We run assembly cells where people and machines share a bench, and we need a six-axis collaborative robot arm to load, screw and test small products there.
Its control cabinet and floor cable already exist, so this request covers the arm alone.

1. Volume: 600 arms a year.
2. Payload 5 kg, gripper included, taken at the tool face. Reach 930 mm, from the point where the first two axes meet to the centre of the tool face.
3. Every axis runs at 180°/s. The base and the first two wrist axes make a full turn, the last axis two turns. The shoulder swings from level to level.
4. Repeatability ±0.1 mm. Operators teach the arm by leading it by hand.
5. Mass 30 kg at most, for a two-person lift.
6. The foot bolts to our pedestals with six M8 on a 174 mm circle. Foot and cable entry stay within a 300 mm square.
7. Tool face: eight M4 on a 60 mm circle, a 35 mm centring bore and a 4 mm pin hole on the same circle. Beside it, an eight-pole M12 socket to IEC 61076-2-101 gives 24 V, 0.6 A.
8. The cabinet supplies 48 V at 16 A mean and 50 A for 5 s, a second 48 V at 1.5 A that stays on at a stop, CAN and two stop channels. It absorbs braking energy. The floor cable is 13 mm thick and must be changeable without opening a joint.
9. At a stop or power loss the arm holds itself. A loaded tool at rest sinks 15 mm at most. Joints can be freed without motor power. ISO 10218-1 applies.
10. Indoors, 5 to 40 °C, IP50, with nothing that snags a sleeve.
11. We machine, paint, wire and assemble in house. Outside suppliers cover castings, forgings, extrusions, sheet metal, plastics, rubber, circuit boards and drive components.

**Design reasoning**

**What 930 mm asks of each axis**

I start with the shoulder, because it carries everything. I set 417 mm from shoulder to elbow and 351 mm from elbow to wrist. The wrist adds two offsets at right angles, 118 and 99 mm, worth √(118² + 99²) = 154 mm on the diagonal. That makes 922 mm in the arm's plane. The tool also lies 143 mm to the side, so the true distance is √(922² + 143²) = 933 mm.

The payload alone puts 49 N × 0.92 m = 45 N m on the shoulder. With the arm's own weight I estimate 120 N m there and 51 N m at the elbow. The first wrist axis sees 49 × 0.154 = 7.5 N m from the payload and an estimated 10 N m in all.

Accuracy is the harder demand. At 933 mm, one arc minute of backlash is 0.27 mm, and the base axis has no gravity to take it up. A planetary gearbox would need backlash well under an arc minute to stay inside ±0.1 mm. I choose strain wave reducers, which also leave the middle of the joint hollow.

**Bringing the forearm back over the base**

Shoulder, elbow and first wrist axis are parallel, and each joint is a T-shaped body with its drive inside. The alternative is a wrist driven by belts or bevel gears through the forearm. It is slimmer, but it needs its own housings and shafts, while three equal wrist joints share every drive part.

The upper arm stands 173 mm beside the base axis. A quarter-turn bend joins the elbow's output to the forearm. If that output faced outward, the forearm would lie 173 + 148 = 321 mm out. About 13 kg of forearm, wrists and load would then put 41 N m of sideways moment on the base bearing. I face the output inward, which brings the forearm to 173 − 148 = 25 mm from the base axis. The price is that the folded wrist can meet the shoulder, which the controller must prevent.

**One hollow drive in three sizes**

| | Base, shoulder | Elbow | Three wrists |
|---|---|---|---|
| Reducer, 100:1, rated N m | 178 | 87 | 31 |
| Motor, N m at 3000 rpm | 1.9 | 0.8 | 0.32 |
| Joint, rated / peak N m | 150 / 240 | 64 / 107 | 25 / 50 |
| Output bearing, moment N m | 313 | 156 | 64 |
| Brake, N m at motor | 3.2 | 1.2 | 0.5 |

Motor torque × 100 × 80% efficiency gives 152, 64 and 26 N m. The elbow's reducer can't serve the shoulder (87 against 120 N m), nor the wrist's the elbow (31 against 51). The base axis lifts nothing, but its bearing takes the shoulder's moment, up to 240 N m at peak, which rules out the 156 N m bearing. It therefore gets the shoulder's drive. 3000 rpm through 100:1 is 180°/s.

Each rotor shaft runs right through the reducer's cup, with a lip seal at either end of the grease room, so its bore stays dry. A thin stainless tube inside it turns with the output and carries the wires. It also brings the output angle back beside the motor's encoder ring, where one head reads both. 19 bits are 2.5 arc seconds, or 0.011 mm at full reach. The twist between the rings, with motor current, gives the torque estimate for hand guiding.

The large boards' transistors lose an estimated 6 W at rated torque. A soft pad and an aluminium bar lead this to the encoder plate, whose bell sits on the motor case, and so to the casting.

**Castings, collars and pins**

Bodies, base, tubes and bend are gravity cast in A356. Turning the upper tube from solid would start from a 135 mm bar 274 mm long, 10.6 kg, for a part of about 1.5 kg. Pressure dies for eight shapes are too much tooling for 600 sets, and the curved bend couldn't release a steel core; sand cores suit both. Mouths, stubs and flanges are then milled. Adapter plates, motor cases and the tool mount are turned from 6061-T6, since they are round and carry the fits. Machined edges that are drawn sharp, on bodies, bend, tubes, base and tool mount, are deburred by hand.

At the shoulder, elbow and first two wrist outputs, a turned plate sits in its neighbour's collar. Countersunk radial screws draw the collar down, and 5 mm hardened pins, fitted in holes reamed through both pieces, carry torque and tilt. The wrist is the worst case, with four pins at 33.5 mm radius. Peak torque gives 50 / (4 × 0.0335) = 373 N and the bearing's full moment 64 / (2 × 0.0335) = 955 N. Together that is 1.03 kN, or 52 MPa in shear. A rubber band hides screws and pins.

The caps are moulded in PC-ABS and close on a sponge seal. Each joint's mouth keeps a 0.5 mm running gap. It leads only to the outside of the reducer, because the bulkhead and the module's flange shut off the electronics.

**Wires that twist half a turn**

Outside hoses would snag, and slip rings for a 50 A rail would fill the joints. All wiring therefore runs inside, as three 2.4 mm strands from board to board. In the first five joints they twist half a turn each way at most, in a PTFE liner. Only the last axis makes two turns. It gets a small slip ring, which passes just the control supply and CAN.

The second supply feeds brakes, logic and tool: 36 + 10 + 14 = 60 W of its 72 W. One stop channel shuts the gate drivers down and the other cuts their supply. Each also opens one lead of every brake coil.

The floor cable enters the base through an M25 gland, under a rubber hood that slides back along it, and ends in screw terminals on a board under the base's shelf, with its earth core on a screw of its own in the base. The first joint's harness plugs into the same board, so the floor cable can be changed from below without touching it.

**Building and opening it**

Motor, brake and reducer are built as one module. The harness goes into the empty body first, then the module slides in from the mouth and is screwed to the bulkhead. Adapter plate, cable tube, encoder and board follow. I join shoulder to base joint, add the base from below, then tube, elbow, bend, forearm, wrists and tool mount, drawing the harness tails through the next cable tube; in the upper tube two tails meet in couplings. Some flange screws lean 5° so that the driver passes the tube's other flange. The drive boards' plugs and the caps come last, and zero marks at every joint guide calibration.

A drive board is reached by four cap screws. A module comes out only after its neighbour, so the collar pins are tapped for a puller.

**Against the brief**

1. Volume: the castings and mouldings suit 600 sets a year; your shop's hours for machining and assembly are still to be worked out.
2. Reach: met, 933 mm. Payload: held at full reach by calculation, with the shoulder at an estimated 120 of 150 N m; cycles at full speed and acceleration are to be tested.
3. Speed: met, 180°/s. Travel: met, with ±180° at base and first two wrist axes, ±360° at the last and ±90° at the shoulder. There are no hard stops. The controller limits travel and must keep the wrist off the shoulder at one end of the elbow's range. ISO 10218-1 then wants these limits safety-rated, which isn't shown; otherwise the joints need stops.
4. Repeatability and hand guiding: to be tested. No joint has a torque sensor.
5. Mass: I plan on 25 kg, but my sum by links is 26.6 kg. Both are under 30; to be weighed.
6. Foot: met, 198 mm across, with six 9 mm holes for M8 on 174 mm, and the gland's hood ending 96 + 39 = 135 mm from the centre, inside the square's 150.
7. Tool face and socket: met, with eight M4 and the 4 mm pin hole on 60 mm, a 35 mm bore, and an eight-pole M12 specified for 24 V, 0.6 A.
8. Supply: peaks met in current. All six motors at rated power take about 41 A, and the planner holds peaks under 50 A; it must also end them within 5 s, which isn't shown. The 16 A mean depends on the work cycle and is to be tested. The floor cable changes from below, with the arm off its pedestal.
9. Holding: met by calculation, 320 N m of brake against 120 at the shoulder, and 120 against 51 at the elbow. Braking at speed can put about 320 N m on the base bearing, over its 313, so that stop must be calculated and the brake weakened if need be. Sinking: estimated at 11 mm, to be tested. Brakes lift without motor power, by the cabinet's key or by buttons under the caps, but they need the second supply; with both dead, neither frees a joint, and anyone pinned would stay so. Each arm is therefore delivered with a hand-held 48 V battery, to hang beside it with a key for the cap screws. It has a button and a lead that takes the brake's own plug once the cap is off. A freed joint drops, so a second person must hold the arm first; how fast this frees someone is to be tested. ISO 10218-1: to be tested; it wants such releases readily accessible, so the buttons may have to move outside the caps.
10. IP50 and running at 5 and 40 °C: to be tested. Cold grease lowers the reducers' 80%, so torque at 5 °C needs a sum from their maker's curves. Snagging: met on the bare arm. The M12 socket stands 7 mm proud and the cable gland 27 mm out of the base, so a sloping rubber collar surrounds the one and a rounded rubber hood covers the other. The collar ends 0.5 mm under the socket's face, which leaves the plug's nut free to turn. Both pull off for a spanner. A plug on the socket, with its cable, still stands out; an angled plug and a tie for the cable have to be agreed with you.
11. Making: follows your split, except that hardening and blackening the rotor shafts is in neither list. I must ask you who does it.

One point for the first batch: section a shoulder casting, whose bulkhead may freeze late.

Every open point above holds up the release, first of all how fast the battery under point 9 frees someone. People will work within the arm's reach, and must not be left held in a power cut.

design.py (build123d, millimetres) builds the pieces and their assembly, and ends with product, the parts list, where each made piece names the folder of its shop programs. Its other words: bodies: what moves as one, the first standing still; joins: how the copies of a body hold; joints: a tree, each at 0 in the pose drawn; couples: gears, screws, belts and cables; cables: drawn only; order: each copy with the way it comes from, and how far; show: about six seconds of the product at work; stands: false if it is held, hung or bolted down; mounted: what a wall, door or bench holds; carries: the load of its use; yearly: how many are made in a year; spec: the ratings, loads, sizes and flows of such a product; drives: what moves each axis; tools: tool points with their payload; tolerances: datums, sizes and fits that matter, by piece. Part 1 of 3:

FILE: design.py
import functools
import math
from dataclasses import dataclass
from types import SimpleNamespace as Sizes

from build123d import *


# ---------------------------------------------------------------- sizes common to all joints
WALL = 4  # castings
STOCK, CAST_FILLET = 1.5, 2  # castings
BLEND = 3  # where a stub meets its barrel
LEAD = 0.5  # lead-in chamfers
PLAY = 0.04  # in a cable tube's bearing seat, at an adapter plate's pilot, and at a spigot that a bored collar is drawn down on
CLOSE_PLAY = 0.01  # in the pilots and the hub that centre a wave generator in its reducer
ROTOR_SEAT = Sizes(play=0.02, band=[-0.016, 0], position=0.02)  # the bores of a rotor's bearings, within H7
MILLED_PLAY = 0.09  # the same in J2's collar, which is too wide for the boring head
LINK_PLAY = 0.12  # off the large spigots beside a bolted face
TIGHT, SLIDE = 0.01, 0.01  # on and off the diameter of a ground bearing seat: m5 and g5
TIGHT_BAND = [-0.002, 0.007]  # m5, about the tight seat's diameter
TRACK_UNDER, TRACK_HRC = 0.1, 55  # the case seal's track lies under the bearing's bore, within the seal's h11
BOND = 0.06  # on the diameter of a bonded seat
SOFT_TIGHT, PLUG_TIGHT = 0.2, 0.06  # on the diameter of what is pushed in: a seal, liner or blanking plug, and a cable's plug
GAP = 0.5  # running gap at a body's mouth
RING = 5  # from a body's mouth to the seat of its adapter plate
PILOT = 3  # length of a centring spigot
MARK_W, MARK_DEEP, MARK_LONG = 1.5, 0.5, 3  # zero marks
DOWEL_D, DOWEL_L, DOWEL_SEAT = 3, 8, 2.98
COLLAR_PIN = Sizes(d=5, length=16, seat=4.98, sunk=0.2, m=3, thread=6)  # DIN 7979, tapped for a puller
SPIGOT_PAST = 2  # an adapter plate's spigot is this much longer than the band over it
CAP_WALL, CAP_DRAFT, CAP_FILLET = 2.5, 1, 0.7
BEAD_OUT, BEAD_H, SKIRT_H, SKIRT_PLAY = 1.5, 5, 3.5, 0.3
SEAL_T, SEAL_SQUEEZE, SEAL_W = 3, 0.9, 3.5  # closed-cell nitrile sponge
BAND_TIGHT = 1.2  # off the bore of a seam band
PILLAR_INSET, RIB_W, SPOT_D = 7.5, 8, 6.5
CORNERS = 45  # pillars and standoffs stand at this angle to the stub
CASE_WALL, COVER_PILOT, COVER_RIM, WAVE_H = 6, 1.5, 3, 0.8
SLOTS, POLES, AIR_GAP = 18, 16, 0.5
RATIO, SPEED = 100, 180
SPLINE_PILOT = 2
SHAFT_SEAL_W, SEAL_LIP, CAM_HUB = 4, 1, 5
O_RING = Sizes(cord=1.5, deep=1.15, wide=2, out=3)  # in the circular spline's back
CODE_RING = Sizes(h=5.5, hub=3, gap=0.5, play=0.02, seat=4, step=0.8, collar=1)
PLATE_T, BELL_WALL, BOARD_LIFT, BOARD_T = 3, 1.5, 8, 1.6
HEX_AF, STUD = 5, 8  # standoffs and pillars
GUIDE_D, GUIDE_BORE, GUIDE_FLANGE, GUIDE_LIP, GUIDE_UP, GUIDE_PLAY = 22, 19.4, 26, 1.5, 4, 0.2  # passes every plug
BARB = Sizes(high=0.5, wide=4, slit=1, play=0.4, land=0.4, ramp=1.4)  # the guide's two snap legs
STRIP_T, STRIP_R, STRIP_ANGLE, STRIP_TAIL = 1.5, 3, 45, 4.5  # clips
WIRE_D, WIRE_PITCH, LEAD_D, LINER_WALL = 2.4, 2.5, 2, 0.25
PAD = Sizes(long=9, wide=6, thick=2)  # the wires are pressed 0.6 into it
CLIP = Sizes(foot=6, rise=3.8, length=20, wide=9, hole=4.2, up=15, aside=16.5)
HOLDER = Sizes(wide=8, thick=2.5, edge=1, groove=0.3, beyond=4.5, span=16, boss_d=6.4, boss_h=6, pilot=2.1)  # and its saddle
SADDLE_SCREW = Sizes(d=2.5, length=8, pitch=1.12, head=4.4, head_h=1.8, clear=2.8, key=1.75)
MOTOR_LEAD, SENSOR_LEAD = 270, 90  # angles at which the motor's leads, and those of encoder and brake, rise
NOTCH_W, NOTCH_H, BELL_SLOT = 11, 7, 22  # the leads' ways out of the case and the encoder plate's bell
HEAD = Sizes(wide=20, deep=10, high=9.5, pitch=8, peg_d=2, peg_h=2, peg_pitch=16)  # encoder read head

# Metric screws: pitch, tapping drill, clearance hole, cap head, its key, counterbore
METRIC = {
    2: Sizes(pitch=0.4, core=1.6),
    3: Sizes(pitch=0.5, core=2.5, clear=3.4, head=5.5, key=2.5, bore=6),
    4: Sizes(pitch=0.7, core=3.3, clear=4.5, head=7, key=3, bore=7.5),
    5: Sizes(pitch=0.8, core=4.2, clear=5.5, head=8.5, key=4, bore=9),
    6: Sizes(pitch=1, core=5, clear=6.6, head=10, key=5, bore=11),
    8: Sizes(clear=9),
    12: Sizes(pitch=1, core=11),
    25: Sizes(pitch=1.5, core=23.5),
}
SUNK = 2  # DIN 7991 head, in diameters
FLANGE_HEAD, FLANGE_RECESS = 4 * SUNK, 8.2  # M4, in a drilled and countersunk recess
BEARINGS = {
    "6702": Sizes(name="6702", bore=15, inner=17, d=21, w=4, grams=3.4),
    "6704": Sizes(name="6704", bore=20, inner=22.9, d=27, w=4, grams=6),
    "6803": Sizes(name="6803", bore=17, inner=19.9, d=26, w=5, grams=8),
    "6805": Sizes(name="6805", bore=25, inner=28.8, d=37, w=7, grams=22),
    "6806": Sizes(name="6806", bore=30, inner=33.8, d=42, w=7, grams=26),
}
# Retaining rings and their grooves to DIN 471. edge: the shaft left beyond the groove; back, lug: the ring's radial widths
CIRCLIPS = {
    20: Sizes(thick=1.2, groove_d=19, groove_w=1.3, edge=1.5, back=2.6, lug=4, grams=1.3),
    25: Sizes(thick=1.2, groove_d=23.9, groove_w=1.3, edge=1.7, back=3, lug=4.4, grams=1.9),
    30: Sizes(thick=1.5, groove_d=28.6, groove_w=1.6, edge=2.1, back=3.5, lug=5, grams=3.3),
}
CIRCLIP_ROOM, CIRCLIP_EYE, CIRCLIP_OPEN = 0.1, 2, 40  # from the groove to the hub; the pliers' holes, and the angle between them


def screws(count, m, length, circle=0, lean=0):
    return Sizes(count=count, m=m, length=length, circle=circle, lean=lean)


class JointSize(Sizes):
    """One size of joint. z runs from the body's mouth to its cap, x toward its stub."""

    def __init__(self, **sizes):
        super().__init__(**sizes)
        self.r = self.d / 2
        self.room_r = self.r - WALL
        self.seat_z = self.gear_l + self.case_flange
        self.flange_z = self.gear_l - self.gear_flange
        self.seal_z = self.gear_l + SPLINE_PILOT + 0.5
        self.front_z = self.seal_z + SHAFT_SEAL_W + SEAL_LIP
        self.stack_z = self.front_z + self.bearing.w + 1 + self.end_turns
        self.case_z = self.stack_z + self.stack + self.end_turns + 1 + COVER_PILOT
        self.rear_z = self.case_z - 1
        self.cover_z = self.rear_z + self.bearing.w + 2
        self.post_z = self.case_z + COVER_RIM
        self.plate_z = self.post_z + self.standoff
        self.output_ring_z = self.plate_z - CODE_RING.gap - CODE_RING.h
        self.motor_ring_z = self.output_ring_z - CODE_RING.gap - CODE_RING.h
        self.brake_h = self.motor_ring_z - CODE_RING.gap - self.cover_z
        self.board_z = self.plate_z + PLATE_T + BOARD_LIFT
        self.cam_z = self.gear_l - self.spline_w - 1
        self.hub_z = self.cam_z - CAM_HUB
        self.circlip = CIRCLIPS[self.bearing.bore]
        self.groove_z = self.hub_z - CIRCLIP_ROOM - self.circlip.groove_w
        self.pillar_r = self.r - PILLAR_INSET
        self.pillar_z = self.top - self.notch_h - CAP_WALL
        self.rib_z = self.pillar_z - self.pillar
        self.rim_z = self.edge + SKIRT_H - SEAL_T + SEAL_SQUEEZE
        self.post_circle = self.stator_d + CASE_WALL
        self.rotor_bore = self.bearing.bore + 3
        self.track_d = self.bearing.bore - TRACK_UNDER
        self.end_d = self.track_d - 0.1
        self.code_seat, self.race_bore = self.nose_seal
        self.nose_z = self.race_w - SHAFT_SEAL_W - 1
        self.shaft_bore = self.tube_d + 1
        self.ring_stop_d = max(self.tube_d, self.steady.bore + CODE_RING.step)


# amps: the most that enters a board; passed: what goes on to the next joints for long; hole: the wires' way through its middle;
# motor: from the rim to the motor socket's mouth; row: from that socket's pins to the row of transistors
LARGE_BOARD = Sizes(name="Large drive board", d=120, hole=20, power="Main power", amps=30, passed=15, fuse=20, shunt="2mR", cans=8, can_d=10, motor=20.3, row=13.4)
MEDIUM_BOARD = Sizes(name="Medium drive board", d=100, hole=16, power="Power", amps=15, passed=7.5, fuse=10, shunt="5mR", cans=4, can_d=10, motor=16.3, row=11.8)
SMALL_BOARD = Sizes(name="Small drive board", d=80, hole=14, power="Power", amps=9, passed=5, fuse=5, shunt="10mR", cans=2, can_d=8, motor=16.3, row=11.8)
INLET_BOARD = Sizes(name="Inlet board", d=110, hole=LARGE_BOARD.hole, power="Main power", amps=30, lift=10, stud=6)
HEAT_BAR = Sizes(long=52, wide=10, high=5, pitch=45)  # carries the large board's heat to the encoder plate
THERMAL_PAD = Sizes(long=40, wide=7, thick=BOARD_LIFT - HEAT_BAR.high)  # the transistors sink a third into it
TOOL_BOARD = Sizes(name="Tool board", d=60, circle=48)

# Strain wave gears: gear_rated and gear_peak in N m, and tilt, the moment that their crossed roller bearing is allowed.
# With 5 kg at full reach J2 holds 120 N m and J3 51. Seals are bore by outside diameter.
SHOULDER = JointSize(
    name="Shoulder", d=138, mouth=83, top=172, edge=135, slant=14, round=6, notch_w=11, notch_h=12.5,
    bulkhead=10, pillar=35, plate_web=8, board=LARGE_BOARD, holder="Cable holder",
    gear=32, gear_rated=178, gear_peak=433, tilt=313, gear_grams=2200,
    gear_d=126, gear_l=55, gear_flange=20, nose_d=106, pitch_d=81, spline_w=14,
    race_d=80, race_w=24, mount=screws(14, 5, 35, 116), output=screws(12, 6, 16, 64),
    case_d=99, case_flange=6, tie=25, stator_d=85, rotor_d=55, stack=20, end_turns=4, torque=1.9, watts=600, motor_grams=(500, 220),
    bearing=BEARINGS["6806"], flats=28, nose_seal=(25, 35), case_seal=(30, 40),
    steady=BEARINGS["6704"], tube_d=21, tube_bore=18, code_d=40,
    brake_d=70, brake=3.2, brake_grams=400, standoff=35, rated=150, peak=240)
ELBOW = JointSize(
    name="Elbow", d=115, mouth=69, top=144, edge=111, slant=18, round=5, notch_w=10, notch_h=10.5,
    bulkhead=8, pillar=35, plate_web=7, board=MEDIUM_BOARD, holder="Elbow cable holder",
    gear=25, gear_rated=87, gear_peak=204, tilt=156, gear_grams=1100,
    gear_d=103, gear_l=46, gear_flange=16, nose_d=86, pitch_d=64, spline_w=10,
    race_d=64, race_w=20, mount=screws(10, 4, 30, 95), output=screws(8, 5, 16, 48),
    case_d=84, case_flange=5, tie=20, stator_d=70, rotor_d=44, stack=14, end_turns=3, torque=0.8, watts=250, motor_grams=(250, 90),
    bearing=BEARINGS["6805"], flats=23, nose_seal=(22, 30), case_seal=(25, 35),
    steady=BEARINGS["6803"], tube_d=19, tube_bore=15, code_d=36,
    brake_d=58, brake=1.2, brake_grams=210, standoff=30, rated=64, peak=107)
WRIST = JointSize(
    name="Wrist", d=92, mouth=56, top=119, edge=91.5, slant=15, round=4, notch_w=9, notch_h=8.5,
    bulkhead=7, pillar=30, plate_web=6, board=SMALL_BOARD, holder="Wrist cable holder",
    gear=17, gear_rated=31, gear_peak=70, tilt=64, gear_grams=620,
    gear_d=79, gear_l=32, gear_flange=8, nose_d=62, pitch_d=43, spline_w=5,
    race_d=46, race_w=14, mount=screws(8, 4, 20, 71), output=screws(6, 4, 12, 36),
    case_d=63, case_flange=5, tie=12, stator_d=50, rotor_d=30, stack=12, end_turns=3, torque=0.32, watts=100, motor_grams=(130, 25),
    bearing=BEARINGS["6704"], flats=18.5, nose_seal=(18, 26), case_seal=(20, 26),
    steady=BEARINGS["6702"], tube_d=15, tube_bore=13, code_d=30,
    brake_d=48, brake=0.5, brake_grams=110, standoff=25, rated=25, peak=50)

# Ports: the faces where two castings, or a casting and an adapter plate, meet. face: from the crossing axis.
# A port with a collar takes radial screws and pins under a band: the screws draw the collar down on the plate's spigot, and the pins,
# tight in holes that are reamed through both, carry torque and tilt. A port with axial screws takes a tube's flange. The dowel only clocks.
LEAN = 5  # flange screws lean outward where drill and driver must pass the tube's other flange
J1_PORT = Sizes(d=135, face=85, bore=116, play=MILLED_PLAY, collar=133, band=10, radial=screws(12, 4, 16), pins=12, pin_angle=0, axial=None, dowel=7.5)
J2_PORT = Sizes(d=135, face=81, bore=108, collar=None, radial=None, axial=screws(12, 4, 20, 120), dowel=0)
ELBOW_PORT = Sizes(d=112, face=68, bore=88, collar=None, radial=None, axial=screws(10, 4, 16, 98, LEAN), dowel=0)
BEND_INLET = Sizes(d=115, face=74, bore=94, play=PLAY, collar=111, band=8, radial=screws(10, 3, 16), pins=10, pin_angle=0, axial=None, dowel=9)
BEND_OUTLET = Sizes(d=104, face=81, bore=82, collar=None, radial=None, axial=screws(10, 4, 12, 91, LEAN), dowel=0)
WRIST_PORT = Sizes(d=89, face=57, bore=67, play=PLAY, collar=86, band=8, radial=screws(8, 3, 16), pins=4, pin_angle=33.75, axial=screws(8, 4, 12, 77, LEAN), dowel=11.25)
BEND = Sizes(heel=(-51, -53), heel_r=60, throat_r=10, waist=51.5, past=4, flange=9, sections=11)

# ---------------------------------------------------------------- links
UPPER_ARM, FOREARM = 417, 351
UPPER_TUBE = Sizes(length=UPPER_ARM - J2_PORT.face - ELBOW_PORT.face, d=(99, 88), flange=(17, 16), grip=(12, 8), wall=5, edge=5, root=7, slope=(7, 2))
FORE_TUBE = Sizes(length=FOREARM - BEND_OUTLET.face - WRIST_PORT.face, d=(81, 68), flange=(10, 7), grip=(4, 4), wall=WALL, edge=2.5, root=2, slope=(0.5, 0.5))
BASE = Sizes(h=78, foot_d=198, foot_h=12, ledge=1.5, waist=(80.5, 44), wall=5, pocket_w=26, pocket_r=90, bolts=screws(6, 8, 0, 174),
             seat_d=17, boss_d=39, boss_z=34, boss_x=96,
             plate_d=124, plate_t=12, shelf_t=8, shelf_bore=80, shelf_face=118, ring=screws(12, 5, 20, 106),
             pin_d=6, pin_circle=184, pin_angle=96.5, pin_boss=12)
BASE.shelf_z = BASE.h - GAP - BASE.plate_t - BASE.shelf_t
EARTH_R, EARTH_ANGLE, LUG_T, LUG_L = 50, 120, 0.8, 15
GLAND = Sizes(m=25, thread=8, af=31, hex_h=5, neck=27, nut_z=11, length=27, bore=16, insert=12)
HOOD = Sizes(d=42, end_d=19, length=39, grip=5)  # covers the gland, and grips the cable at its end
SUPPLY = Sizes(d=13, squeeze=0.2, inside=20)  # the sheathed floor cable, which the gland grips and which ends this far behind its boss
TOOL = Sizes(shoulder=36, face=43, boss_d=72, bore=35, holes=screws(8, 4, 8, 60), ring=screws(6, 4, 25, 81),
             plate_d=88, plate_t=8, room_d=68, room_z=30, grip=18, pin_d=4, pin_depth=6,
             socket_m=12, socket_seat=18, socket_z=19, socket_angle=270, socket_r=42)
SLIP_RING = Sizes(d=12, length=16, flange_d=26, flange_t=2, circle=20, spindle_d=5, spindle_l=4)

J2_POSE, J3_POSE, J4_POSE, J5_POSE = 45, 0, 45, 45

UP = (Align.CENTER, Align.CENTER, Align.MIN)
DOWN = (Align.CENTER, Align.CENTER, Align.MAX)
FLIP = Rot(180, 0, 0)


# ---------------------------------------------------------------- sketches and holes
def section(*corners):
    """Half section for a revolve about z, from corners (r, z). A third figure rounds the corner, or chamfers it if negative."""
    with BuildSketch() as sketch:
        Polygon(*[corner[:2] for corner in corners], align=None)
        for r, z, size in (corner for corner in corners if len(corner) == 3):
            vertex = sketch.vertices().sort_by_distance((r, z, 0))[0]
            if size > 0:
                fillet(vertex, size)
            else:
                chamfer(vertex, -size)
    return Plane.XZ * sketch.sketch.face()


def ring_section(bore, d, z0, z1):
    return section((bore / 2, z0), (d / 2, z0), (d / 2, z1), (bore / 2, z1))


def on_circle(count, circle, z, start=None, down=False):
    """Places on a bolt circle, half a step off the x axis unless a start is given; their z points out of the face."""
    start = 180 / count if start is None else start
    return [Rot(0, 0, start + 360 * k / count) * Pos(circle / 2, 0, z) * Rot(180 * down, 0, 0) for k in range(count)]


def on_rim(count, d, z, start=0):
    """Places round a cylinder; their z points outward."""
    return [Rot(0, 0, start + 360 * k / count) * Pos(d / 2, 0, z) * Rot(0, 90, 0) for k in range(count)]


@dataclass
class Holes:
    """A set of like holes: drilled, tapped, reamed or spot-faced."""
    name: str
    places: list
    d: float
    depth: float
    kind: str = "drill"
    through: bool = True
    counterbore: tuple = None
    countersink: float = None

    @property
    def drill_d(self):
        return METRIC[self.d].core if self.kind == "tap" else round(self.d - 0.2, 1) if self.kind == "ream" else self.d

    @property
    def drill_depth(self):
        if self.through or self.kind not in ("tap", "ream"):
            return self.depth
        return self.depth + (3 * METRIC[self.d].pitch if self.kind == "tap" else 1)

    def at(self, frame):
        return Holes(**{**vars(self), "places": [frame * place for place in self.places]})


def drill(*sets):
    """Cuts sets of holes into the part that is being built."""
    for holes in sets:
        r, core = holes.d / 2, holes.drill_d / 2
        if holes.counterbore:
            wide, deep = holes.counterbore
            corners = [(wide / 2, 6), (wide / 2, -deep), (r, -deep - (wide / 2 - r if holes.countersink else 0))]
        elif holes.countersink:
            corners = [(holes.countersink / 2 + 0.3, 0.3), (r, r - holes.countersink / 2)]
        else:
            corners = [(r, 0.3)]
        corners.append((r, -holes.depth))
        if holes.drill_depth > holes.depth:
            corners += [(core, -holes.depth), (core, -holes.drill_depth)]
        point = 0 if holes.through or holes.kind == "spot" else core * math.tan(math.radians(31))
        with BuildPart(mode=Mode.PRIVATE) as tool:
            revolve(section((0, corners[0][1]), *corners, (0, -holes.drill_depth - point)), Axis.Z)
        with Locations(*holes.places):
            add(tool.part, mode=Mode.SUBTRACT)


def zero_marks(r, z0, z1):
    """Engraves a zero mark in each side of a rim."""
    with Locations(*on_circle(2, 2 * (r - MARK_DEEP) + MARK_W, z0)):
        Cylinder(MARK_W / 2, z1 - z0, align=UP, mode=Mode.SUBTRACT)


def slanted(size, z):
    """The plane of a cap's rim, which rises toward the stub."""
    return Plane(Pos(0, 0, z) * Rot(0, -size.slant, 0))


# ---------------------------------------------------------------- ports (their face at z = 0, z pointing out)
def stub_frame(size, port):
    return Plane((port.face, 0, size.mouth), x_dir=(0, 0, 1), z_dir=(1, 0, 0)).location


def dowel_place(port):
    circle = port.axial.circle if port.axial else (port.collar + port.bore) / 2
    return on_circle(1, circle, 0, port.dowel)[0]


def radial_places(port, d):
    return on_rim(port.radial.count, d, -port.band / 2, 0 if port.axial else 180 / port.radial.count)


def collar_pin_places(port, d):
    return on_rim(port.pins, d, -(port.band + SPIGOT_PAST) / 2, port.pin_angle)


def axial_places(port, along):
    ring = port.axial
    return [place * Rot(0, ring.lean, 0) * Pos(0, 0, along) for place in on_circle(ring.count, ring.circle, 0)]


def port_holes(port, through=None):
    sets = [Holes("dowel hole", [dowel_place(port)], DOWEL_SEAT, DOWEL_L / 2, "ream", False)]
    if port.axial:
        ring = port.axial
        sets.append(Holes("flange threads", axial_places(port, 0), ring.m, through or ring.m + 5.5, "tap", bool(through)))
    if port.radial:
        m, wall = port.radial.m, (port.collar - port.bore) / 2 + 0.5
        sets += [Holes("collar holes", radial_places(port, port.collar), METRIC[m].clear, wall, countersink=SUNK * m),
                 Holes("collar pin holes", collar_pin_places(port, port.collar), COLLAR_PIN.seat, wall, "ream")]
    return sets


def port_cuts(port, depth):
    """What is machined out of a port: its bore and the step round its collar."""
    r = port.bore / 2
    with BuildPart() as cuts:
        revolve(section((0, 0), (r + LEAD, 0), (r, -LEAD), (r, -depth), (0, -depth)), Axis.Z)
        if port.collar:
            revolve(ring_section(port.collar, port.d + 2, -port.band, 0), Axis.Z)
    return cuts.part


# ---------------------------------------------------------------- joint bodies
def body_skin(size, port, stock=0):
    """The barrel and its stub, blended; stock lengthens the three ends."""
    with BuildPart() as skin:
        with Locations(Pos(0, 0, -stock) * Rot(0, 0, 180)):
            Cylinder(size.r, size.top + 2 * stock, align=UP)
        with BuildSketch(Plane(stub_frame(size, port)).offset(stock)):
            Circle(port.d / 2)
        extrude(amount=-port.face - stock)
        fillet([edge for edge in skin.edges() if edge.geom_type not in (GeomType.LINE, GeomType.CIRCLE)], BLEND)
        split(bisect_by=slanted(size, size.rim_z + stock), keep=Keep.BOTTOM)
    return skin.part


def body_room(size, port, stock=0):
    """The hollow of a body: a bulkhead carries the module, four ribs carry the pillars, a web closes the stub"""
    r, bore, front, back = size.room_r, size.case_d / 2 - stock, size.seat_z - STOCK, size.seat_z + size.bulkhead
    with BuildPart() as room:
        with BuildSketch(Plane(stub_frame(size, port)).offset(-port.face)):
            Circle(port.d / 2 - WALL)
        extrude(amount=web_x(size)[0])
        fillet(room.faces().sort_by(Axis.X)[-1].edges(), CAST_FILLET)
        with Locations((0, 0, front)):
            Cylinder(size.d, back - front, align=UP, mode=Mode.SUBTRACT)
        revolve(Rot(0, 0, 180) * section((0, -15), (r, -15), (r, front, 1), (bore, front), (bore, back), (r, back, CAST_FILLET), (r, size.top), (0, size.top)), Axis.Z)
        with BuildSketch(Plane.XY.offset(size.seat_z + 1)):
            with PolarLocations(size.pillar_r + PILLAR_INSET / 2, 4, CORNERS):
                SlotCenterToCenter(PILLAR_INSET, RIB_W)
            Circle(size.r, mode=Mode.INTERSECT)
        extrude(amount=size.rib_z - size.seat_z, mode=Mode.SUBTRACT)
    return room.part


def web_x(size):
    """The inner and the outer face of the web across a stub."""
    return size.room_r + 0.5, size.r + 0.5


def body_holes(size, port):
    stub, floor = stub_frame(size, port), web_x(size)[1] - port.face
    ring = size.mount
    return Sizes(
        mouth=[Holes("module threads", on_circle(ring.count, ring.circle, size.seat_z, down=True), ring.m, size.bulkhead, "tap")],
        pin=[Holes("module dowel hole", [case_dowel_place(size) * FLIP], DOWEL_D + 0.1, size.bulkhead)],
        spots=[Holes("pillar seats", on_circle(4, 2 * size.pillar_r, size.rib_z + 1), SPOT_D, 1, "spot", False)],
        pillars=[Holes("pillar threads", on_circle(4, 2 * size.pillar_r, size.rib_z), 3, STUD + 1, "tap", False)],
        web=[Holes("guide seat", [stub * Pos(GUIDE_UP, 0, floor)], GUIDE_D, WALL, "ream"),
             Holes("clip screw hole", [stub * Pos(CLIP.up, CLIP.aside, floor)], METRIC[3].clear, WALL)],
        port=[holes.at(stub) for holes in port_holes(port)])


def make_body(size, port):
    seat, faced = size.case_d / 2, size.gear_d / 2 + 1.5
    with BuildPart() as body:
        add(body_skin(size, port))
        add(body_room(size, port), mode=Mode.SUBTRACT)
        revolve(section((0, size.seat_z - 2 * STOCK), (faced, size.seat_z - 2 * STOCK), (faced, size.seat_z), (seat + LEAD, size.seat_z),
                        (seat, size.seat_z + LEAD), (0, size.seat_z + LEAD)), Axis.Z, mode=Mode.SUBTRACT)
        add(stub_frame(size, port) * port_cuts(port, port.face - web_x(size)[1]), mode=Mode.SUBTRACT)
        for sets in vars(body_holes(size, port)).values():
            drill(*sets)
        zero_marks(size.r, 0, MARK_LONG)
    return body.part


# ---------------------------------------------------------------- caps, seals and bands
def cap_notches(size, grow):
    """The four screw notches of a cap, or with grow the wall behind them."""
    half, floor, top = size.notch_w / 2 + grow, size.top - size.notch_h - grow, size.top + 1
    flank = section((0, floor), (half, floor, CAP_FILLET + grow), (half + (top - floor) * math.tan(math.radians(1.5 * CAP_DRAFT)), top), (0, top))
    with BuildPart() as notch:
        revolve(Rot(0, 0, 90) * flank, Axis.Z, 180)
        extrude(notch.faces().filter_by(Axis.X)[0], 20)
    return [place * notch.part for place in on_circle(4, 2 * size.pillar_r, 0)]


def cap_cone(size, grow, top, edge):
    """The drafted drum from which a cap's faces are taken."""
    low, lean = size.edge - size.r, math.tan(math.radians(CAP_DRAFT))
    r = size.r + grow
    return section((0, low), (r + lean * (size.edge - low), low), (r - lean * (top - size.edge), top, edge), (0, top))


def cap_skin(size):
    with BuildPart() as skin:
        revolve(cap_cone(size, BEAD_OUT + SKIRT_PLAY, size.top, 1), Axis.Z)
        split(bisect_by=slanted(size, size.edge + BEAD_H), keep=Keep.BOTTOM)
        fillet(skin.faces().sort_by(Axis.Z)[-1].edges(), 1.2)
        revolve(cap_cone(size, 0, size.top, size.round), Axis.Z)
        add(cap_notches(size, 0), mode=Mode.SUBTRACT)
        split(bisect_by=slanted(size, size.edge), keep=Keep.TOP)
    return skin.part


def cap_room(size):
    with BuildPart() as room:
        revolve(cap_cone(size, 2 * SKIRT_PLAY, size.top, 1), Axis.Z)
        split(bisect_by=slanted(size, size.edge + SKIRT_H), keep=Keep.BOTTOM)
        with BuildPart() as hollow:
            revolve(cap_cone(size, -CAP_WALL, size.top - CAP_WALL, size.round - CAP_WALL), Axis.Z)
            add(cap_notches(size, CAP_WALL), mode=Mode.SUBTRACT)
            fillet(hollow.edges(Select.NEW), CAP_FILLET)
        with Locations(*on_circle(4, 2 * size.pillar_r, size.pillar_z)):
            Cylinder(METRIC[3].clear / 2 + 0.1, CAP_WALL, align=UP)
    return room.part


def make_cap(size):
    with BuildPart() as cap:
        add(cap_skin(size))
        add(cap_room(size), mode=Mode.SUBTRACT)
    return cap.part


def seal_axes(size):
    """Half axes of a cap seal's outer and inner edge."""
    return [(r / math.cos(math.radians(size.slant)), r) for r in (size.r - SKIRT_PLAY, size.r - SKIRT_PLAY - SEAL_W)]


def make_cap_seal(size):
    outer, inner = seal_axes(size)
    with BuildPart() as seal:
        with BuildSketch():
            Ellipse(*outer)
            Ellipse(*inner, mode=Mode.SUBTRACT)
        extrude(amount=SEAL_T)
    return seal.part


def make_band(size, port):
    bore = (port.collar - BAND_TIGHT) / 2
    with BuildPart() as band:
        revolve(section((bore, 0), (size.r, 0, 0.5), (size.r, -port.band, 0.5), (bore, -port.band)), Axis.Z)
    return band.part


# ---------------------------------------------------------------- adapter plates
def hub_corners(size):
    """The middle of every adapter plate: the tube's seat and its shoulder, the pilot and the land that bears on the output race."""
    seat, pilot, land = size.steady.bore / 2, (size.race_bore - PLAY) / 2, size.race_d / 2 - 1
    bore, stop = (size.tube_bore + GAP) / 2, cable_tube_seats(size)[0][1]
    return [(bore, -size.plate_web, -0.3), (bore, stop), (seat, stop), (seat, PILOT, -0.3), (pilot, PILOT, -LEAD), (pilot, 0), (land, 0), (land + GAP, -GAP)]


def output_holes(size):
    ring = size.output
    return Holes("output screw holes", on_circle(ring.count, ring.circle, -size.plate_web, down=True), METRIC[ring.m].clear, size.plate_web)


def spigot_bore(port):
    return port.collar - 2 * port.radial.length


def adapter_section(size, port):
    spigot, inside, end = (port.bore - port.play) / 2, spigot_bore(port) / 2, -RING - port.band - SPIGOT_PAST
    return section(*hub_corners(size), (size.r, -GAP, -0.3), (size.r, -RING, -0.3), (spigot, -RING), (spigot, end, -LEAD),
                   (inside, end, -LEAD), (inside, -size.plate_web, 0.5))


def adapter_holes(size, port):
    seat, wall = Pos(0, 0, -RING), (port.bore - spigot_bore(port)) / 2 + 0.5
    return Sizes(
        axial=[output_holes(size), Holes("dowel hole", [seat * dowel_place(port) * FLIP], DOWEL_D + 0.1, RING - GAP)],
        radial=[Holes("collar threads", radial_places(port, port.bore), port.radial.m, wall, "tap").at(seat),
                Holes("collar pin holes", collar_pin_places(port, port.bore), COLLAR_PIN.seat, wall, "ream").at(seat)])


def make_adapter(size, port):
    with BuildPart() as plate:
        revolve(adapter_section(size, port), Axis.Z)
        holes = adapter_holes(size, port)
        drill(*holes.axial, *holes.radial)
        zero_marks(size.r, -RING, 0)
    return plate.part


def end_adapter_section(size, end):
    """The plates of J1 and J6 lie hidden in the base and in the tool mount"""
    r, back, pocket = (end.plate_d - LINK_PLAY) / 2, -GAP - end.plate_t, end.ring.circle / 2 - 8
    return section(*hub_corners(size), (r, -GAP, -LEAD), (r, back, -LEAD), (pocket, back, -LEAD), (pocket, -size.plate_web, 0.5))


def end_ring_places(end, z, down):
    return on_circle(end.ring.count, end.ring.circle, z, 0 if end is TOOL else None, down)


def end_dowel_place(end, z, down=False):
    return on_circle(1, end.ring.circle, z, 30, down)[0]


def slip_ring_places(z):
    return on_circle(2, SLIP_RING.circle, z - WRIST.plate_web, 0, True)


def end_adapter_holes(size, end):
    back = -GAP - end.plate_t
    sets = [output_holes(size), Holes("ring threads", end_ring_places(end, back, True), end.ring.m, end.plate_t, "tap"),
            Holes("dowel hole", [end_dowel_place(end, back, True)], DOWEL_SEAT, DOWEL_L / 2, "ream", False)]
    return sets + [Holes("slip ring threads", slip_ring_places(0), 3, 5, "tap", False)] * (end is TOOL)


def make_end_adapter(size, end):
    with BuildPart() as plate:
        revolve(end_adapter_section(size, end), Axis.Z)
        drill(*end_adapter_holes(size, end))
    return plate.part


# ---------------------------------------------------------------- base and tool mount
GLAND_PLACE = Pos(-BASE.boss_x, 0, BASE.boss_z) * Rot(0, -90, 0)
EARTH_PLACE = on_circle(1, 2 * EARTH_R, BASE.shelf_z, EARTH_ANGLE, True)[0]
INLET_DECK = Pos(0, 0, BASE.shelf_z - INLET_BOARD.lift) * FLIP


def flare(inset, bottom, top):
    """Half section of the base's flare, or of the hollow under it."""
    foot, neck, (waist_r, waist_z) = BASE.foot_d / 2 - inset, SHOULDER.r - inset, BASE.waist
    with BuildSketch(Plane.XZ) as sketch:
        with BuildLine():
            curve = ThreePointArc((foot - BASE.ledge, BASE.foot_h), (waist_r - inset, waist_z), (neck, BASE.h - GAP))
            Polyline(curve @ 1, (neck - 0.5, BASE.h + 5), (0, BASE.h + 5), (0, -5), (foot + 0.3, -5), (foot - 0.3, BASE.foot_h - 1), curve @ 0)
        make_face()
        with Locations((0, bottom)):
            Rectangle(BASE.foot_d, top - bottom, align=Align.MIN, mode=Mode.INTERSECT)
    return sketch.sketch


def base_skin(stock=0):
    with BuildPart() as skin:
        revolve(flare(0, -stock, BASE.h - GAP + stock), Axis.Z)
        with BuildSketch(Plane(GLAND_PLACE).offset(stock)):
            Circle(BASE.boss_d / 2)
        extrude(amount=-BASE.boss_x / 2, taper=-1.5)
        with BuildPart(mode=Mode.SUBTRACT) as pockets:
            with BuildSketch(Plane.XY.offset(BASE.foot_h + 0.5)):
                with PolarLocations(BASE.pocket_r + 10, BASE.bolts.count, 30):
                    SlotCenterToCenter(20, BASE.pocket_w)
            extrude(amount=BASE.h, taper=-2)
            fillet(pockets.edges().group_by(Axis.Z)[0], CAST_FILLET)
    return skin.part


def base_room(stock=0):
    """The hollow under the shelf, with a wall behind each pocket and a boss round each bolt and bench dowel"""
    with BuildPart() as room:
        revolve(flare(BASE.wall, -5, BASE.shelf_z - STOCK), Axis.Z)
        with BuildSketch(Plane.XY.offset(-STOCK)):
            with PolarLocations(BASE.bolts.circle / 2 + 10, BASE.bolts.count, 30):
                SlotCenterToCenter(20, BASE.seat_d)
        extrude(amount=BASE.foot_h, taper=-2, mode=Mode.SUBTRACT)
        with BuildSketch(Plane.XY.offset(-STOCK)):
            with PolarLocations(BASE.pin_circle / 2 + 5, 2, BASE.pin_angle):
                SlotCenterToCenter(10, BASE.pin_boss)
        extrude(amount=BASE.foot_h - 1, taper=-2, mode=Mode.SUBTRACT)
        with BuildSketch(Plane.XY.offset(BASE.foot_h - BASE.wall)):
            with PolarLocations(BASE.pocket_r + 10, BASE.bolts.count, 30):
                SlotCenterToCenter(20, BASE.pocket_w + 2 * WALL)
        extrude(amount=BASE.h, taper=-2, mode=Mode.SUBTRACT)
        with Locations((0, 0, BASE.shelf_z - 5)):
            Cone(BASE.shelf_bore / 2 - 1, BASE.shelf_bore / 2 - 2, BASE.shelf_t + 5 + stock, align=UP)
    return room.part


def base_holes():
    bolts, ring, seat = BASE.bolts, BASE.ring, BASE.shelf_z + BASE.shelf_t
    return Sizes(
        under=[Holes("bolt holes", on_circle(bolts.count, bolts.circle, 0, down=True), METRIC[bolts.m].clear, BASE.foot_h + 0.5),
               Holes("bench dowel holes", on_circle(2, BASE.pin_circle, 0, BASE.pin_angle, True), BASE.pin_d, 6, "ream", False)],
        top=[Holes("bolt seats", on_circle(bolts.count, bolts.circle, BASE.foot_h + 0.5), BASE.seat_d, 1, "spot", False),
             Holes("plate screw holes", end_ring_places(BASE, seat, False), METRIC[ring.m].clear, BASE.shelf_t),
             Holes("dowel hole", [end_dowel_place(BASE, seat)], DOWEL_D + 0.1, BASE.shelf_t),
             Holes("earth thread", on_circle(1, 2 * EARTH_R, seat, EARTH_ANGLE), 4, BASE.shelf_t, "tap"),
             Holes("standoff threads", on_circle(4, SHOULDER.post_circle, seat), 3, BASE.shelf_t, "tap")],
        side=[Holes("gland thread", [GLAND_PLACE], GLAND.m, GLAND.thread + 3, "tap", False),
              Holes("cable way", [GLAND_PLACE], METRIC[GLAND.m].core, 30)])


def make_base():
    top, r = BASE.h - GAP, BASE.plate_d / 2
    with BuildPart() as base:
        add(base_skin())
        add(base_room(), mode=Mode.SUBTRACT)
        revolve(section((0, top), (r + LEAD, top), (r, top - LEAD), (r, top - BASE.plate_t), (BASE.shelf_bore / 2, top - BASE.plate_t),
                        (BASE.shelf_bore / 2, BASE.shelf_z), (BASE.shelf_face / 2, BASE.shelf_z),
                        (BASE.shelf_face / 2, BASE.shelf_z - 3), (0, BASE.shelf_z - 3)), Axis.Z, mode=Mode.SUBTRACT)
        for sets in vars(base_holes()).values():
            drill(*sets)
        zero_marks(SHOULDER.r, top - MARK_LONG, top)
    return base.part


TOOL_SOCKET_PLACE = on_rim(1, 2 * TOOL.socket_r, -TOOL.socket_z, TOOL.socket_angle)[0]


def tool_mount_section():
    seat = -GAP - TOOL.plate_t
    return section((WRIST.r, -GAP, -0.3), (WRIST.r, -TOOL.shoulder, 1.5), (TOOL.boss_d / 2, -TOOL.shoulder, 0.5), (TOOL.boss_d / 2, -TOOL.face, -LEAD),
                   (TOOL.bore / 2, -TOOL.face, -LEAD), (TOOL.bore / 2, -TOOL.room_z, -LEAD), (TOOL.room_d / 2, -TOOL.room_z, 2),
                   (TOOL.room_d / 2, seat, -LEAD), (TOOL.plate_d / 2, seat), (TOOL.plate_d / 2, -GAP, -LEAD))


def tool_mount_holes():
    ring, face, seat = TOOL.ring, TOOL.holes, GAP + TOOL.plate_t
    wall = TOOL.shoulder - seat
    return Sizes(
        face=[Holes("tool threads", on_circle(face.count, face.circle, -TOOL.face, 0, True), face.m, face.length - 1, "tap", False),
              Holes("tool pin hole", on_circle(1, face.circle, -TOOL.face, 180 / face.count, True), TOOL.pin_d, TOOL.pin_depth, "ream", False),
              Holes("mount screw holes", end_ring_places(TOOL, -TOOL.shoulder, True), METRIC[ring.m].clear, wall, counterbore=(METRIC[ring.m].bore, wall - TOOL.grip))],
        back=[Holes("dowel hole", [end_dowel_place(TOOL, -seat)], DOWEL_D + 0.1, DOWEL_L / 2 + 1, through=False),
              Holes("standoff threads", on_circle(4, TOOL_BOARD.circle, -TOOL.room_z), 3, STUD + 1, "tap", False)],
        side=[Holes("socket seat", on_rim(1, WRIST.d, -TOOL.socket_z, TOOL.socket_angle), TOOL.socket_seat, WRIST.r - TOOL.socket_r, "spot", False),
              Holes("socket thread", [TOOL_SOCKET_PLACE], TOOL.socket_m, TOOL.socket_r - TOOL.room_d / 2 + 1, "tap")])


def make_tool_mount():
    with BuildPart() as mount:
        revolve(tool_mount_section(), Axis.Z)
        for sets in vars(tool_mount_holes()).values():
            drill(*sets)
        zero_marks(WRIST.r, -GAP - MARK_LONG, 0)
    return mount.part


# ---------------------------------------------------------------- tubes and bend
def tube_skin_corners(tube, ports):
    """From the rim of the lower flange to the rim of the upper one."""
    (r0, r1), (t0, t1), (s0, s1) = [port.d / 2 for port in ports], tube.flange, tube.slope
    return [(r0, t0 - s0, tube.edge), (tube.d[0] / 2, t0 + s0, tube.root),
            (tube.d[1] / 2, tube.length - t1 - s1, tube.root), (r1, tube.length - t1 + s1, tube.edge)]


def tube_bore(tube, z):
    """Radius of the cored bore, which follows the taper."""
    run = (z - tube.flange[0]) / (tube.length - sum(tube.flange))
    return (tube.d[0] + (tube.d[1] - tube.d[0]) * run) / 2 - tube.wall


def tube_section(tube, ports):
    low, high = ports
    spigot, top = (low.bore - LINK_PLAY) / 2, tube.length
    corners = [(tube_bore(tube, -PILOT), -PILOT), (spigot, -PILOT, -LEAD), (spigot, 0), (low.d / 2, 0), *tube_skin_corners(tube, ports)]
    if high.collar:  # a skirt centres on the wrist's collar and hides it
        skirt, inside = top + high.band - 0.3, (high.collar + LINK_PLAY) / 2
        corners += [(high.d / 2, skirt), (inside, skirt, -LEAD), (inside, top), (tube_bore(tube, top), top)]
    else:
        spigot = (high.bore - LINK_PLAY) / 2
        corners += [(high.d / 2, top), (spigot, top), (spigot, top + PILOT, -LEAD), (tube_bore(tube, top + PILOT), top + PILOT)]
    return section(*corners)


def tube_ends(tube, ports):
    """Where the two ports lie on a tube; the wrist's cap faces away from the elbow's."""
    return Pos(), Pos(0, 0, tube.length) * (Rot(0, 180, 0) if ports[1].collar else FLIP)


def tube_holes(tube, ports):
    sets = []
    for end, port, flange, grip in zip(tube_ends(tube, ports), ports, tube.flange, tube.grip):
        recess = FLANGE_RECESS, flange - grip - (FLANGE_RECESS - FLANGE_HEAD) / 2
        sets.append([Holes("flange screw holes", axial_places(port, flange), METRIC[port.axial.m].clear, flange + 0.5,
                           counterbore=recess, countersink=FLANGE_RECESS).at(end),
                     Holes("dowel hole", [dowel_place(port) * FLIP], DOWEL_D + 0.1, DOWEL_L / 2 + 0.5, through=False).at(end)])
    return sets


def make_tube(tube, ports):
    with BuildPart() as link:
        revolve(tube_section(tube, ports), Axis.Z)
        for sets in tube_holes(tube, ports):
            drill(*sets)
    return link.part


UPPER_PORTS, FORE_PORTS = (J2_PORT, ELBOW_PORT), (BEND_OUTLET, WRIST_PORT)
INLET_FRAME = Plane((BEND_INLET.face, 0, 0), x_dir=(0, 0, 1), z_dir=(1, 0, 0)).location
OUTLET_FRAME = Pos(0, 0, BEND_OUTLET.face)


def bend_pipe(wall):
    """The reducing elbow, lofted through sections that fan about a point beyond its throat; it runs past both faces."""
    inlet, outlet = BEND_INLET.d / 2 - wall, BEND_OUTLET.d / 2 - wall
    x, z = BEND_INLET.face + BEND.past, BEND_OUTLET.face + BEND.past
    with BuildLine(Plane.XZ) as heel:
        FilletPolyline((x, -inlet), (BEND.heel[0] + wall, BEND.heel[1] + wall), (-outlet, z), radius=BEND.heel_r - wall)
    with BuildLine(Plane.XZ) as throat:
        FilletPolyline((x, inlet), (outlet, inlet), (outlet, z), radius=BEND.throat_r + wall)
    with BuildPart() as pipe:
        for k in range(BEND.sections):
            share = k / (BEND.sections - 1)
            way = Vector(0, 0, -1).rotate(Axis.Y, 90 * share)
            ray = Edge.make_line((x, 0, z), Vector(x, 0, z) + way * 3 * x)
            a, b = (side.wire().closest_points(ray)[0] for side in (throat, heel))
            half = inlet * (1 - share) ** 2 + 2 * (BEND.waist - wall) * share * (1 - share) + outlet * share ** 2
            with BuildSketch(Plane((a + b) / 2, x_dir=-way, z_dir=way.cross(Vector(0, 1, 0)))):
                Ellipse((b - a).length / 2 + 0.01, half)
                split(bisect_by=Plane.XZ)
        loft()
        mirror(about=Plane.XZ)
    return pipe.part


def bend_between(wall, inlet, outlet):
    with BuildPart() as pipe:
        add(bend_pipe(wall))
        split(bisect_by=Plane(INLET_FRAME).offset(inlet), keep=Keep.BOTTOM)
        split(bisect_by=Plane(OUTLET_FRAME).offset(outlet), keep=Keep.BOTTOM)
    return pipe.part


def bend_room():
    with BuildPart() as room:
        add(bend_between(WALL, -BEND_INLET.band - WALL, -BEND.flange))
        fillet(room.faces().filter_by(GeomType.PLANE).edges(), CAST_FILLET)
    return room.part


def bend_holes():
    return [holes.at(INLET_FRAME) for holes in port_holes(BEND_INLET)], [holes.at(OUTLET_FRAME) for holes in port_holes(BEND_OUTLET, BEND.flange + 0.5)]


def make_bend():
    with BuildPart() as bend:
        add(bend_between(0, 0, 0))
        add(bend_room(), mode=Mode.SUBTRACT)
        add(INLET_FRAME * port_cuts(BEND_INLET, BEND_INLET.band + WALL), mode=Mode.SUBTRACT)
        add(OUTLET_FRAME * port_cuts(BEND_OUTLET, BEND.flange), mode=Mode.SUBTRACT)
        for sets in bend_holes():
            drill(*sets)
    return bend.part


# ---------------------------------------------------------------- made parts of a drive module
def spline_pilot_d(size):
    return size.pitch_d + 7


def tie_places(size, z):
    """Two screws keep reducer and motor case together until the module is in its body."""
    return on_circle(2, size.mount.circle, z, 0, True)


def case_dowel_place(size):
    return on_circle(1, size.mount.circle, size.seat_z, 360 / size.mount.count * round(size.mount.count / 4))[0]


def rotor_seat_r(size):
    return (size.bearing.d + ROTOR_SEAT.play) / 2


def motor_case_section(size):
    """A lip parts the shaft seal's seat, on the reducer's side, from the front bearing's."""
    bearing, outer, stator, seal = size.bearing, (size.case_d - LINK_PLAY) / 2, (size.stator_d + BOND) / 2, size.case_seal[1] / 2
    seat, lip, floor = rotor_seat_r(size), min(bearing.d / 2 - 1.5, seal - 1), size.front_z + bearing.w
    return section((spline_pilot_d(size) / 2, size.gear_l, -LEAD), (size.gear_d / 2, size.gear_l, -0.3), (size.gear_d / 2, size.seat_z, -0.3),
                   (outer, size.seat_z), (outer, size.case_z, -0.3), (stator, size.case_z, -0.3), (stator, size.stack_z), (stator - 1, size.stack_z),
                   (stator - 1, floor, 0.5), (seat, floor, -LEAD), (seat, size.front_z), (lip, size.front_z), (lip, size.front_z - SEAL_LIP),
                   (seal, size.front_z - SEAL_LIP), (seal, size.seal_z, -LEAD), (spline_pilot_d(size) / 2, size.seal_z))


def motor_case_holes(size):
    ring = size.mount
    return Sizes(
        flange=[Holes("module screw holes", on_circle(ring.count, ring.circle, size.gear_l, down=True), METRIC[ring.m].clear, size.case_flange),
                Holes("tie threads", tie_places(size, size.gear_l), 3, size.case_flange, "tap"),
                Holes("dowel hole", [case_dowel_place(size) * Pos(0, 0, -size.case_flange) * FLIP], DOWEL_SEAT, size.case_flange, "ream")],
        rear=[Holes("standoff threads", on_circle(4, size.post_circle, size.case_z), 3, 7, "tap", False)])

def make_motor_case(size):
    with BuildPart() as case:
        revolve(motor_case_section(size), Axis.Z)
        holes = motor_case_holes(size)
        drill(*holes.flange, *holes.rear)
        with Locations(*on_circle(1, size.post_circle, size.case_z, MOTOR_LEAD)):
            Box(3 * CASE_WALL, NOTCH_W, NOTCH_H, align=DOWN, mode=Mode.SUBTRACT)
    return case.part


def shield_pilot_r(size):
    return (size.stator_d + BOND - CLOSE_PLAY) / 2


def end_shield_section(size):
    r, pilot, front = size.case_d / 2 - 0.2, shield_pilot_r(size), size.case_z - COVER_PILOT
    seat, floor = rotor_seat_r(size), size.rear_z + size.bearing.w + WAVE_H
    step = size.post_circle / 2 - 3.2
    return section((seat, front, -LEAD), (pilot, front, -0.3), (pilot, size.case_z), (r, size.case_z, -0.3), (r, size.post_z, -0.3),
                   (step, size.post_z), (step, size.cover_z, -0.3), (seat - 2.5, size.cover_z), (seat - 2.5, floor), (seat, floor))


def brake_places(size, z):
    return on_circle(3, size.brake_d - 7, z, 0)


def end_shield_holes(size):
    thick = size.cover_z - size.case_z
    return [Holes("standoff holes", on_circle(4, size.post_circle, size.post_z), 3.2, COVER_RIM + COVER_PILOT),
            Holes("brake threads", brake_places(size, size.cover_z), 3, thick + COVER_PILOT, "tap")]


def shield_flat(size):
    """A flat on the rim opens the case's notch: the motor's leads lie along the brake while the module passes the bulkhead."""
    return size.stator_d / 2 + 1


def make_end_shield(size):
    with BuildPart() as cover:
        revolve(end_shield_section(size), Axis.Z)
        with Locations(*on_circle(1, 2 * shield_flat(size), size.case_z, MOTOR_LEAD)):
            Box(2 * CASE_WALL, size.case_d, COVER_RIM, align=(Align.MIN, Align.CENTER, Align.MIN), mode=Mode.SUBTRACT)
        drill(*end_shield_holes(size))
    return cover.part


def shaft_flats(size):
    """The flats that drive the wave generator and the brake disc, from and to; the wave generator stops where its flats end."""
    return (size.groove_z - size.circlip.edge, size.gear_l), (size.cover_z + 1, size.motor_ring_z)


def shaft_groove(size):
    """Diameter, from and to of the DIN 471 groove. Its ring takes the thrust that draws the wave generator into the cup while the motor drives."""
    return size.circlip.groove_d, size.groove_z, size.groove_z + size.circlip.groove_w


def shaft_seats(size):
    """Diameter, from and to of what is ground: the nose seal's track, the wave generator's seat and the case seal's track, which are hardened,
    and the seats of front and rear bearing."""
    seat, neck, step, ramp = size.bearing.bore + TIGHT, shaft_flats(size)[0][0], size.gear_l + 1, size.front_z - LEAD
    return [(size.code_seat, size.nose_z, neck), (size.end_d, neck, step), (size.track_d, step, ramp),
            (seat, ramp, size.front_z + size.bearing.w), (seat, size.rear_z, size.rear_z + size.bearing.w + 1)]


def rotor_shaft_section(size, stock=0):
    """The shaft runs right through the flexspline, so that its bore lies outside the grease."""
    (nose, tip, neck), (cam, _, _), (track, a, ramp), (seat, _, b), (_, c, d) = [(across / 2 + stock, z0, z1) for across, z0, z1 in shaft_seats(size)]
    bore, end, rotor = size.shaft_bore / 2, size.end_d / 2, (size.rotor_bore - BOND) / 2
    code, tail = (size.code_seat - CODE_RING.play) / 2, size.motor_ring_z + CODE_RING.seat
    return section((bore, tip), (nose, tip, -LEAD), (nose, neck), (cam, neck, -0.3), (cam, a), (track, a + LEAD), (track, ramp), (seat, size.front_z),
                   (seat, b), (rotor, b), (rotor, b + 2), (rotor + 1.5, b + 2), (rotor + 1.5, size.stack_z), (rotor, size.stack_z), (rotor, c, -0.3),
                   (seat, c), (seat, d), (end, d + 0.5), (end, size.motor_ring_z, -0.3), (code, size.motor_ring_z), (code, tail, -0.3), (bore, tail))


def make_rotor_shaft(size):
    root, *flanks = shaft_groove(size)
    with BuildPart() as shaft:
        revolve(rotor_shaft_section(size), Axis.Z)
        revolve(ring_section(root, size.rotor_bore, *flanks), Axis.Z, mode=Mode.SUBTRACT)
        for z0, z1 in shaft_flats(size):
            with Locations(*on_circle(2, size.flats + 4, z0, 0)):
                Box(4, size.end_d, z1 - z0, align=UP, mode=Mode.SUBTRACT)
    return shaft.part


def cable_tube_seats(size):
    """Diameter, from and to: the bonded seat in the adapter plate, the barrel, the seat of the output ring and the floating bearing.
    Where the barrel is no wider than that seat, a collar stops the ring; it passes the rotor shaft's bore, and stands beyond its end."""
    collar = [(size.ring_stop_d, size.output_ring_z - CODE_RING.collar, size.output_ring_z)] * (size.ring_stop_d > size.tube_d)
    return [(size.steady.bore - BOND, 1 - size.plate_web, PILOT + 0.5), (size.tube_d, PILOT + 0.5, size.output_ring_z - CODE_RING.collar * len(collar)),
            *collar, (size.steady.bore - SLIDE, size.output_ring_z, size.plate_z + size.steady.w + 1)]


def cable_tube_section(size, stock=0):
    """With stock: as turned, from a tube that is as wide as the rotor shaft's bore."""
    front, *barrel, rear = cable_tube_seats(size)
    if stock:
        barrel = [(size.shaft_bore - 2 * stock, front[2], rear[1])]
    first, *steps, last = [(d / 2 + stock, z) for d, *ends in (front, *barrel, rear) for z in ends]
    bore = size.tube_bore / 2
    return section((bore, first[1], -0.3), (*first, -0.3), *steps, (*last, -0.3), (bore, last[1], -0.3))


def make_cable_tube(size):
    with BuildPart() as tube:
        revolve(cable_tube_section(size), Axis.Z)
    return tube.part


def encoder_plate_section(size):
    """The standoffs carry the plate; its bell centres it on the motor case."""
    bell, seat, z, hem = size.case_d / 2, (size.steady.d + PLAY) / 2, size.plate_z, size.case_z - PILOT
    r, top = size.case_d / 2 + BELL_WALL, z + size.steady.w + 1.5
    return section((seat, z, -LEAD), (bell, z), (bell, hem, -LEAD), (r, hem, -0.3), (r, z + PLATE_T, -0.3), (seat + 2.5, z + PLATE_T, 0.5),
                   (seat + 2.5, top, -0.3), (seat - 1.5, top), (seat - 1.5, top - 1), (seat, top - 1))


def head_place(size):
    return on_circle(1, size.code_d + 2 * AIR_GAP + HEAD.deep, size.plate_z, SENSOR_LEAD)[0]


def head_pair(pitch, z=0):
    return [Pos(0, side * pitch / 2, z) for side in (1, -1)]


def heat_bar_place(size):
    """On the encoder plate, under the row of transistors."""
    pins = size.board.d / 2 - size.board.motor - CONNECTORS["Motor"].pins
    return on_circle(1, 2 * (pins + size.board.row), size.plate_z + PLATE_T, MOTOR_LEAD)[0]


HEAT_BAR_THREADS = Holes("threads", head_pair(HEAT_BAR.pitch, HEAT_BAR.high), 3, HEAT_BAR.high, "tap")


def make_heat_bar():
    with BuildPart() as bar:
        Box(HEAT_BAR.wide, HEAT_BAR.long, HEAT_BAR.high, align=UP)
        drill(HEAT_BAR_THREADS)
    return bar.part


def make_thermal_pad():
    with BuildPart() as pad:
        Box(THERMAL_PAD.wide, THERMAL_PAD.long, THERMAL_PAD.thick, align=UP)
    return pad.part


def encoder_plate_holes(size):
    head = head_place(size) * FLIP
    return [Holes("standoff holes", on_circle(4, size.post_circle, size.plate_z, down=True), 3.2, PLATE_T),
            Holes("read head holes", head_pair(HEAD.pitch), METRIC[3].clear, PLATE_T).at(head),
            Holes("peg holes", head_pair(HEAD.peg_pitch), HEAD.peg_d + 0.02, PLATE_T, "ream").at(head),
            *[Holes("heat bar holes", head_pair(HEAT_BAR.pitch, PLATE_T), METRIC[3].clear, PLATE_T).at(heat_bar_place(size) * FLIP)] * (size is SHOULDER)]


def make_encoder_plate(size):
    with BuildPart() as plate:
        revolve(encoder_plate_section(size), Axis.Z)
        with Locations((0, 0, size.plate_z - PLATE_T)):
            Box(BELL_SLOT, size.d, size.top, align=DOWN, mode=Mode.SUBTRACT)
        drill(*encoder_plate_holes(size))
    return plate.part


# Angled sockets and their keyed plugs. long: the socket's body; pins: from its mouth back to its pins; grip: what a plug stands out.
# Every plug of the harness passes the cable tubes and guides on its way.
def connector(sold, wide, high, long, grip, grams, poles=0, pitch=0, pins=0, hole=0):
    return Sizes(sold=sold, wide=wide, high=high, long=long, grip=grip, grams=grams, poles=poles, pitch=pitch, pins=pins, hole=hole)


def jst_gh(poles):
    return connector(f"JST GH, {poles} poles, 1 A", 3.25 + 1.25 * poles, 4.3, 4.1, 2, 0.3, poles, 1.25)


CONNECTORS = {
    "Main power": connector("XT60, 2 poles, 30 A, 60 A peak", 15.5, 8.1, 15.4, 8, 3.5, 2, 7.2, 15.4, 2.7),
    "Power": connector("XT30, 2 poles, 15 A, 30 A peak", 10.2, 5.2, 9, 6, 1.5, 2, 5, 13.1, 1.9),
    "Motor": connector("MR30, 3 poles, 15 A, 30 A peak", 12, 5.3, 10.2, 6, 1.5, 3, 3.5, 14.2, 1.9),
    "Bus": jst_gh(6), "Encoder": jst_gh(7), "Brake": jst_gh(2), "Slip ring": jst_gh(4), "Tool lead": jst_gh(6),
}
MOTOR_LEGS = Sizes(apart=13, ahead=5, hole=1, d=0.8, ear=2.5)  # the MR30PW socket's two soldered anchor legs, ahead of its pins
# Screw terminals for the supply cable's cores. entry: a core's height over the board; aside: from the board's middle
TERMINALS = {
    "Supply terminal": Sizes(sold="2 poles, 9.52 pitch, 6 mm2, 32 A", poles=2, pitch=9.52, long=12.5, high=21.5, pins=8, hole=1.3, entry=7, core=3.4, aside=21.5, grams=7),
    "Signal terminal": Sizes(sold="5 poles, 3.5 pitch, 1.5 mm2, 17 A", poles=5, pitch=3.5, long=7.6, high=9.2, pins=4.5, hole=1.2, entry=3.5, core=1.2, aside=41, grams=3),
}
BOARD_NOTCH, BOARD_SCREW_HOLE = 9, 3.2
BOARD_FLATS = {0: 4, SENSOR_LEAD: 3.2, MOTOR_LEAD: 2.2}  # angle and depth of the flats past which the wires rise
POWER_ASIDE, BUS_ASIDE, ENCODER_ASIDE, BRAKE_ASIDE = -2, 8.5, 4, -8


def tube_socket_places(board):
    """Kind, and the place of the mouth with x pointing out, of the sockets for the wires in the cable tube; they face the middle."""
    r, power = board.d / 2, CONNECTORS[board.power]
    return {"tube power": (board.power, Pos(4.5 + power.pins - r, POWER_ASIDE)), "tube bus": ("Bus", Pos(10 - r, POWER_ASIDE + power.wide / 2 + BUS_ASIDE))}


def socket_places(board):
    """All sockets lie on top, under the cap. Those of a drive board's other wires face the flat past which these rise."""
    r, tube = board.d / 2, tube_socket_places(board)
    if board is INLET_BOARD:
        return tube
    sensors, motor = Rot(0, 0, SENSOR_LEAD), Rot(0, 0, MOTOR_LEAD)
    return {**tube, "side power": (board.power, Pos(r - 10.3 - CONNECTORS[board.power].grip, POWER_ASIDE)),
            "side bus": ("Bus", Pos(r - 11.5, tube["tube bus"][1].position.Y)), "motor": ("Motor", motor * Pos(r - board.motor, 0)),
            "encoder": ("Encoder", sensors * Pos(r - 10.5, ENCODER_ASIDE)), "brake": ("Brake", sensors * Pos(r - 10.5, BRAKE_ASIDE))}


TOOL_BOARD_SOCKETS = {"slip ring": ("Slip ring", Pos(0, 14) * Rot(0, 0, TOOL.socket_angle)), "tool lead": ("Tool lead", Pos(0, -20) * Rot(0, 0, TOOL.socket_angle))}
INLET_SOCKETS = socket_places(INLET_BOARD)
EARTH_NOTCH = Rot(0, 0, -EARTH_ANGLE) * Pos(INLET_BOARD.d / 2, 0)  # the inlet board hangs face down
EARTH_NOTCH_L = INLET_BOARD.d - 2 * EARTH_R
INLET_TERMINALS = {kind: Pos(-INLET_BOARD.hole / 2, -terminal.aside) * Rot(0, 0, 180) for kind, terminal in TERMINALS.items()}


def motor_leg_places(z):
    return [Pos(MOTOR_LEGS.ahead - CONNECTORS["Motor"].pins, 0) * place for place in head_pair(MOTOR_LEGS.apart, z)]


def pin_places(kind, place):
    plug = (CONNECTORS | TERMINALS)[kind]
    return [place * Pos(-plug.pins, (k - (plug.poles - 1) / 2) * plug.pitch, BOARD_T) for k in range(plug.poles)]


def board_outline(size):
    """A disc with a hole and three flats for the wires, and four notches for the cap's pillars."""
    board = size.board
    with BuildSketch() as sketch:
        Circle(board.d / 2)
        Circle(board.hole / 2, mode=Mode.SUBTRACT)
        with PolarLocations(size.pillar_r, 4, CORNERS):
            Circle(BOARD_NOTCH / 2, mode=Mode.SUBTRACT)
        with Locations(*[Rot(0, 0, angle) * Pos(board.d / 2 - deep, 0) for angle, deep in BOARD_FLATS.items()]):
            Rectangle(board.d, board.d, align=(Align.MIN, Align.CENTER), mode=Mode.SUBTRACT)
    return sketch.sketch


def make_drive_board(size):
    with BuildPart() as bare:
        extrude(board_outline(size), BOARD_T)
        drill(Holes("screw holes", on_circle(4, size.post_circle, BOARD_T), BOARD_SCREW_HOLE, BOARD_T),
              Holes("anchor holes", motor_leg_places(BOARD_T), MOTOR_LEGS.hole, BOARD_T).at(socket_places(size.board)["motor"][1]),
              *[Holes("pin holes", pin_places(kind, place), CONNECTORS[kind].hole, BOARD_T)
                for kind, place in socket_places(size.board).values() if CONNECTORS[kind].hole])
    return bare.part
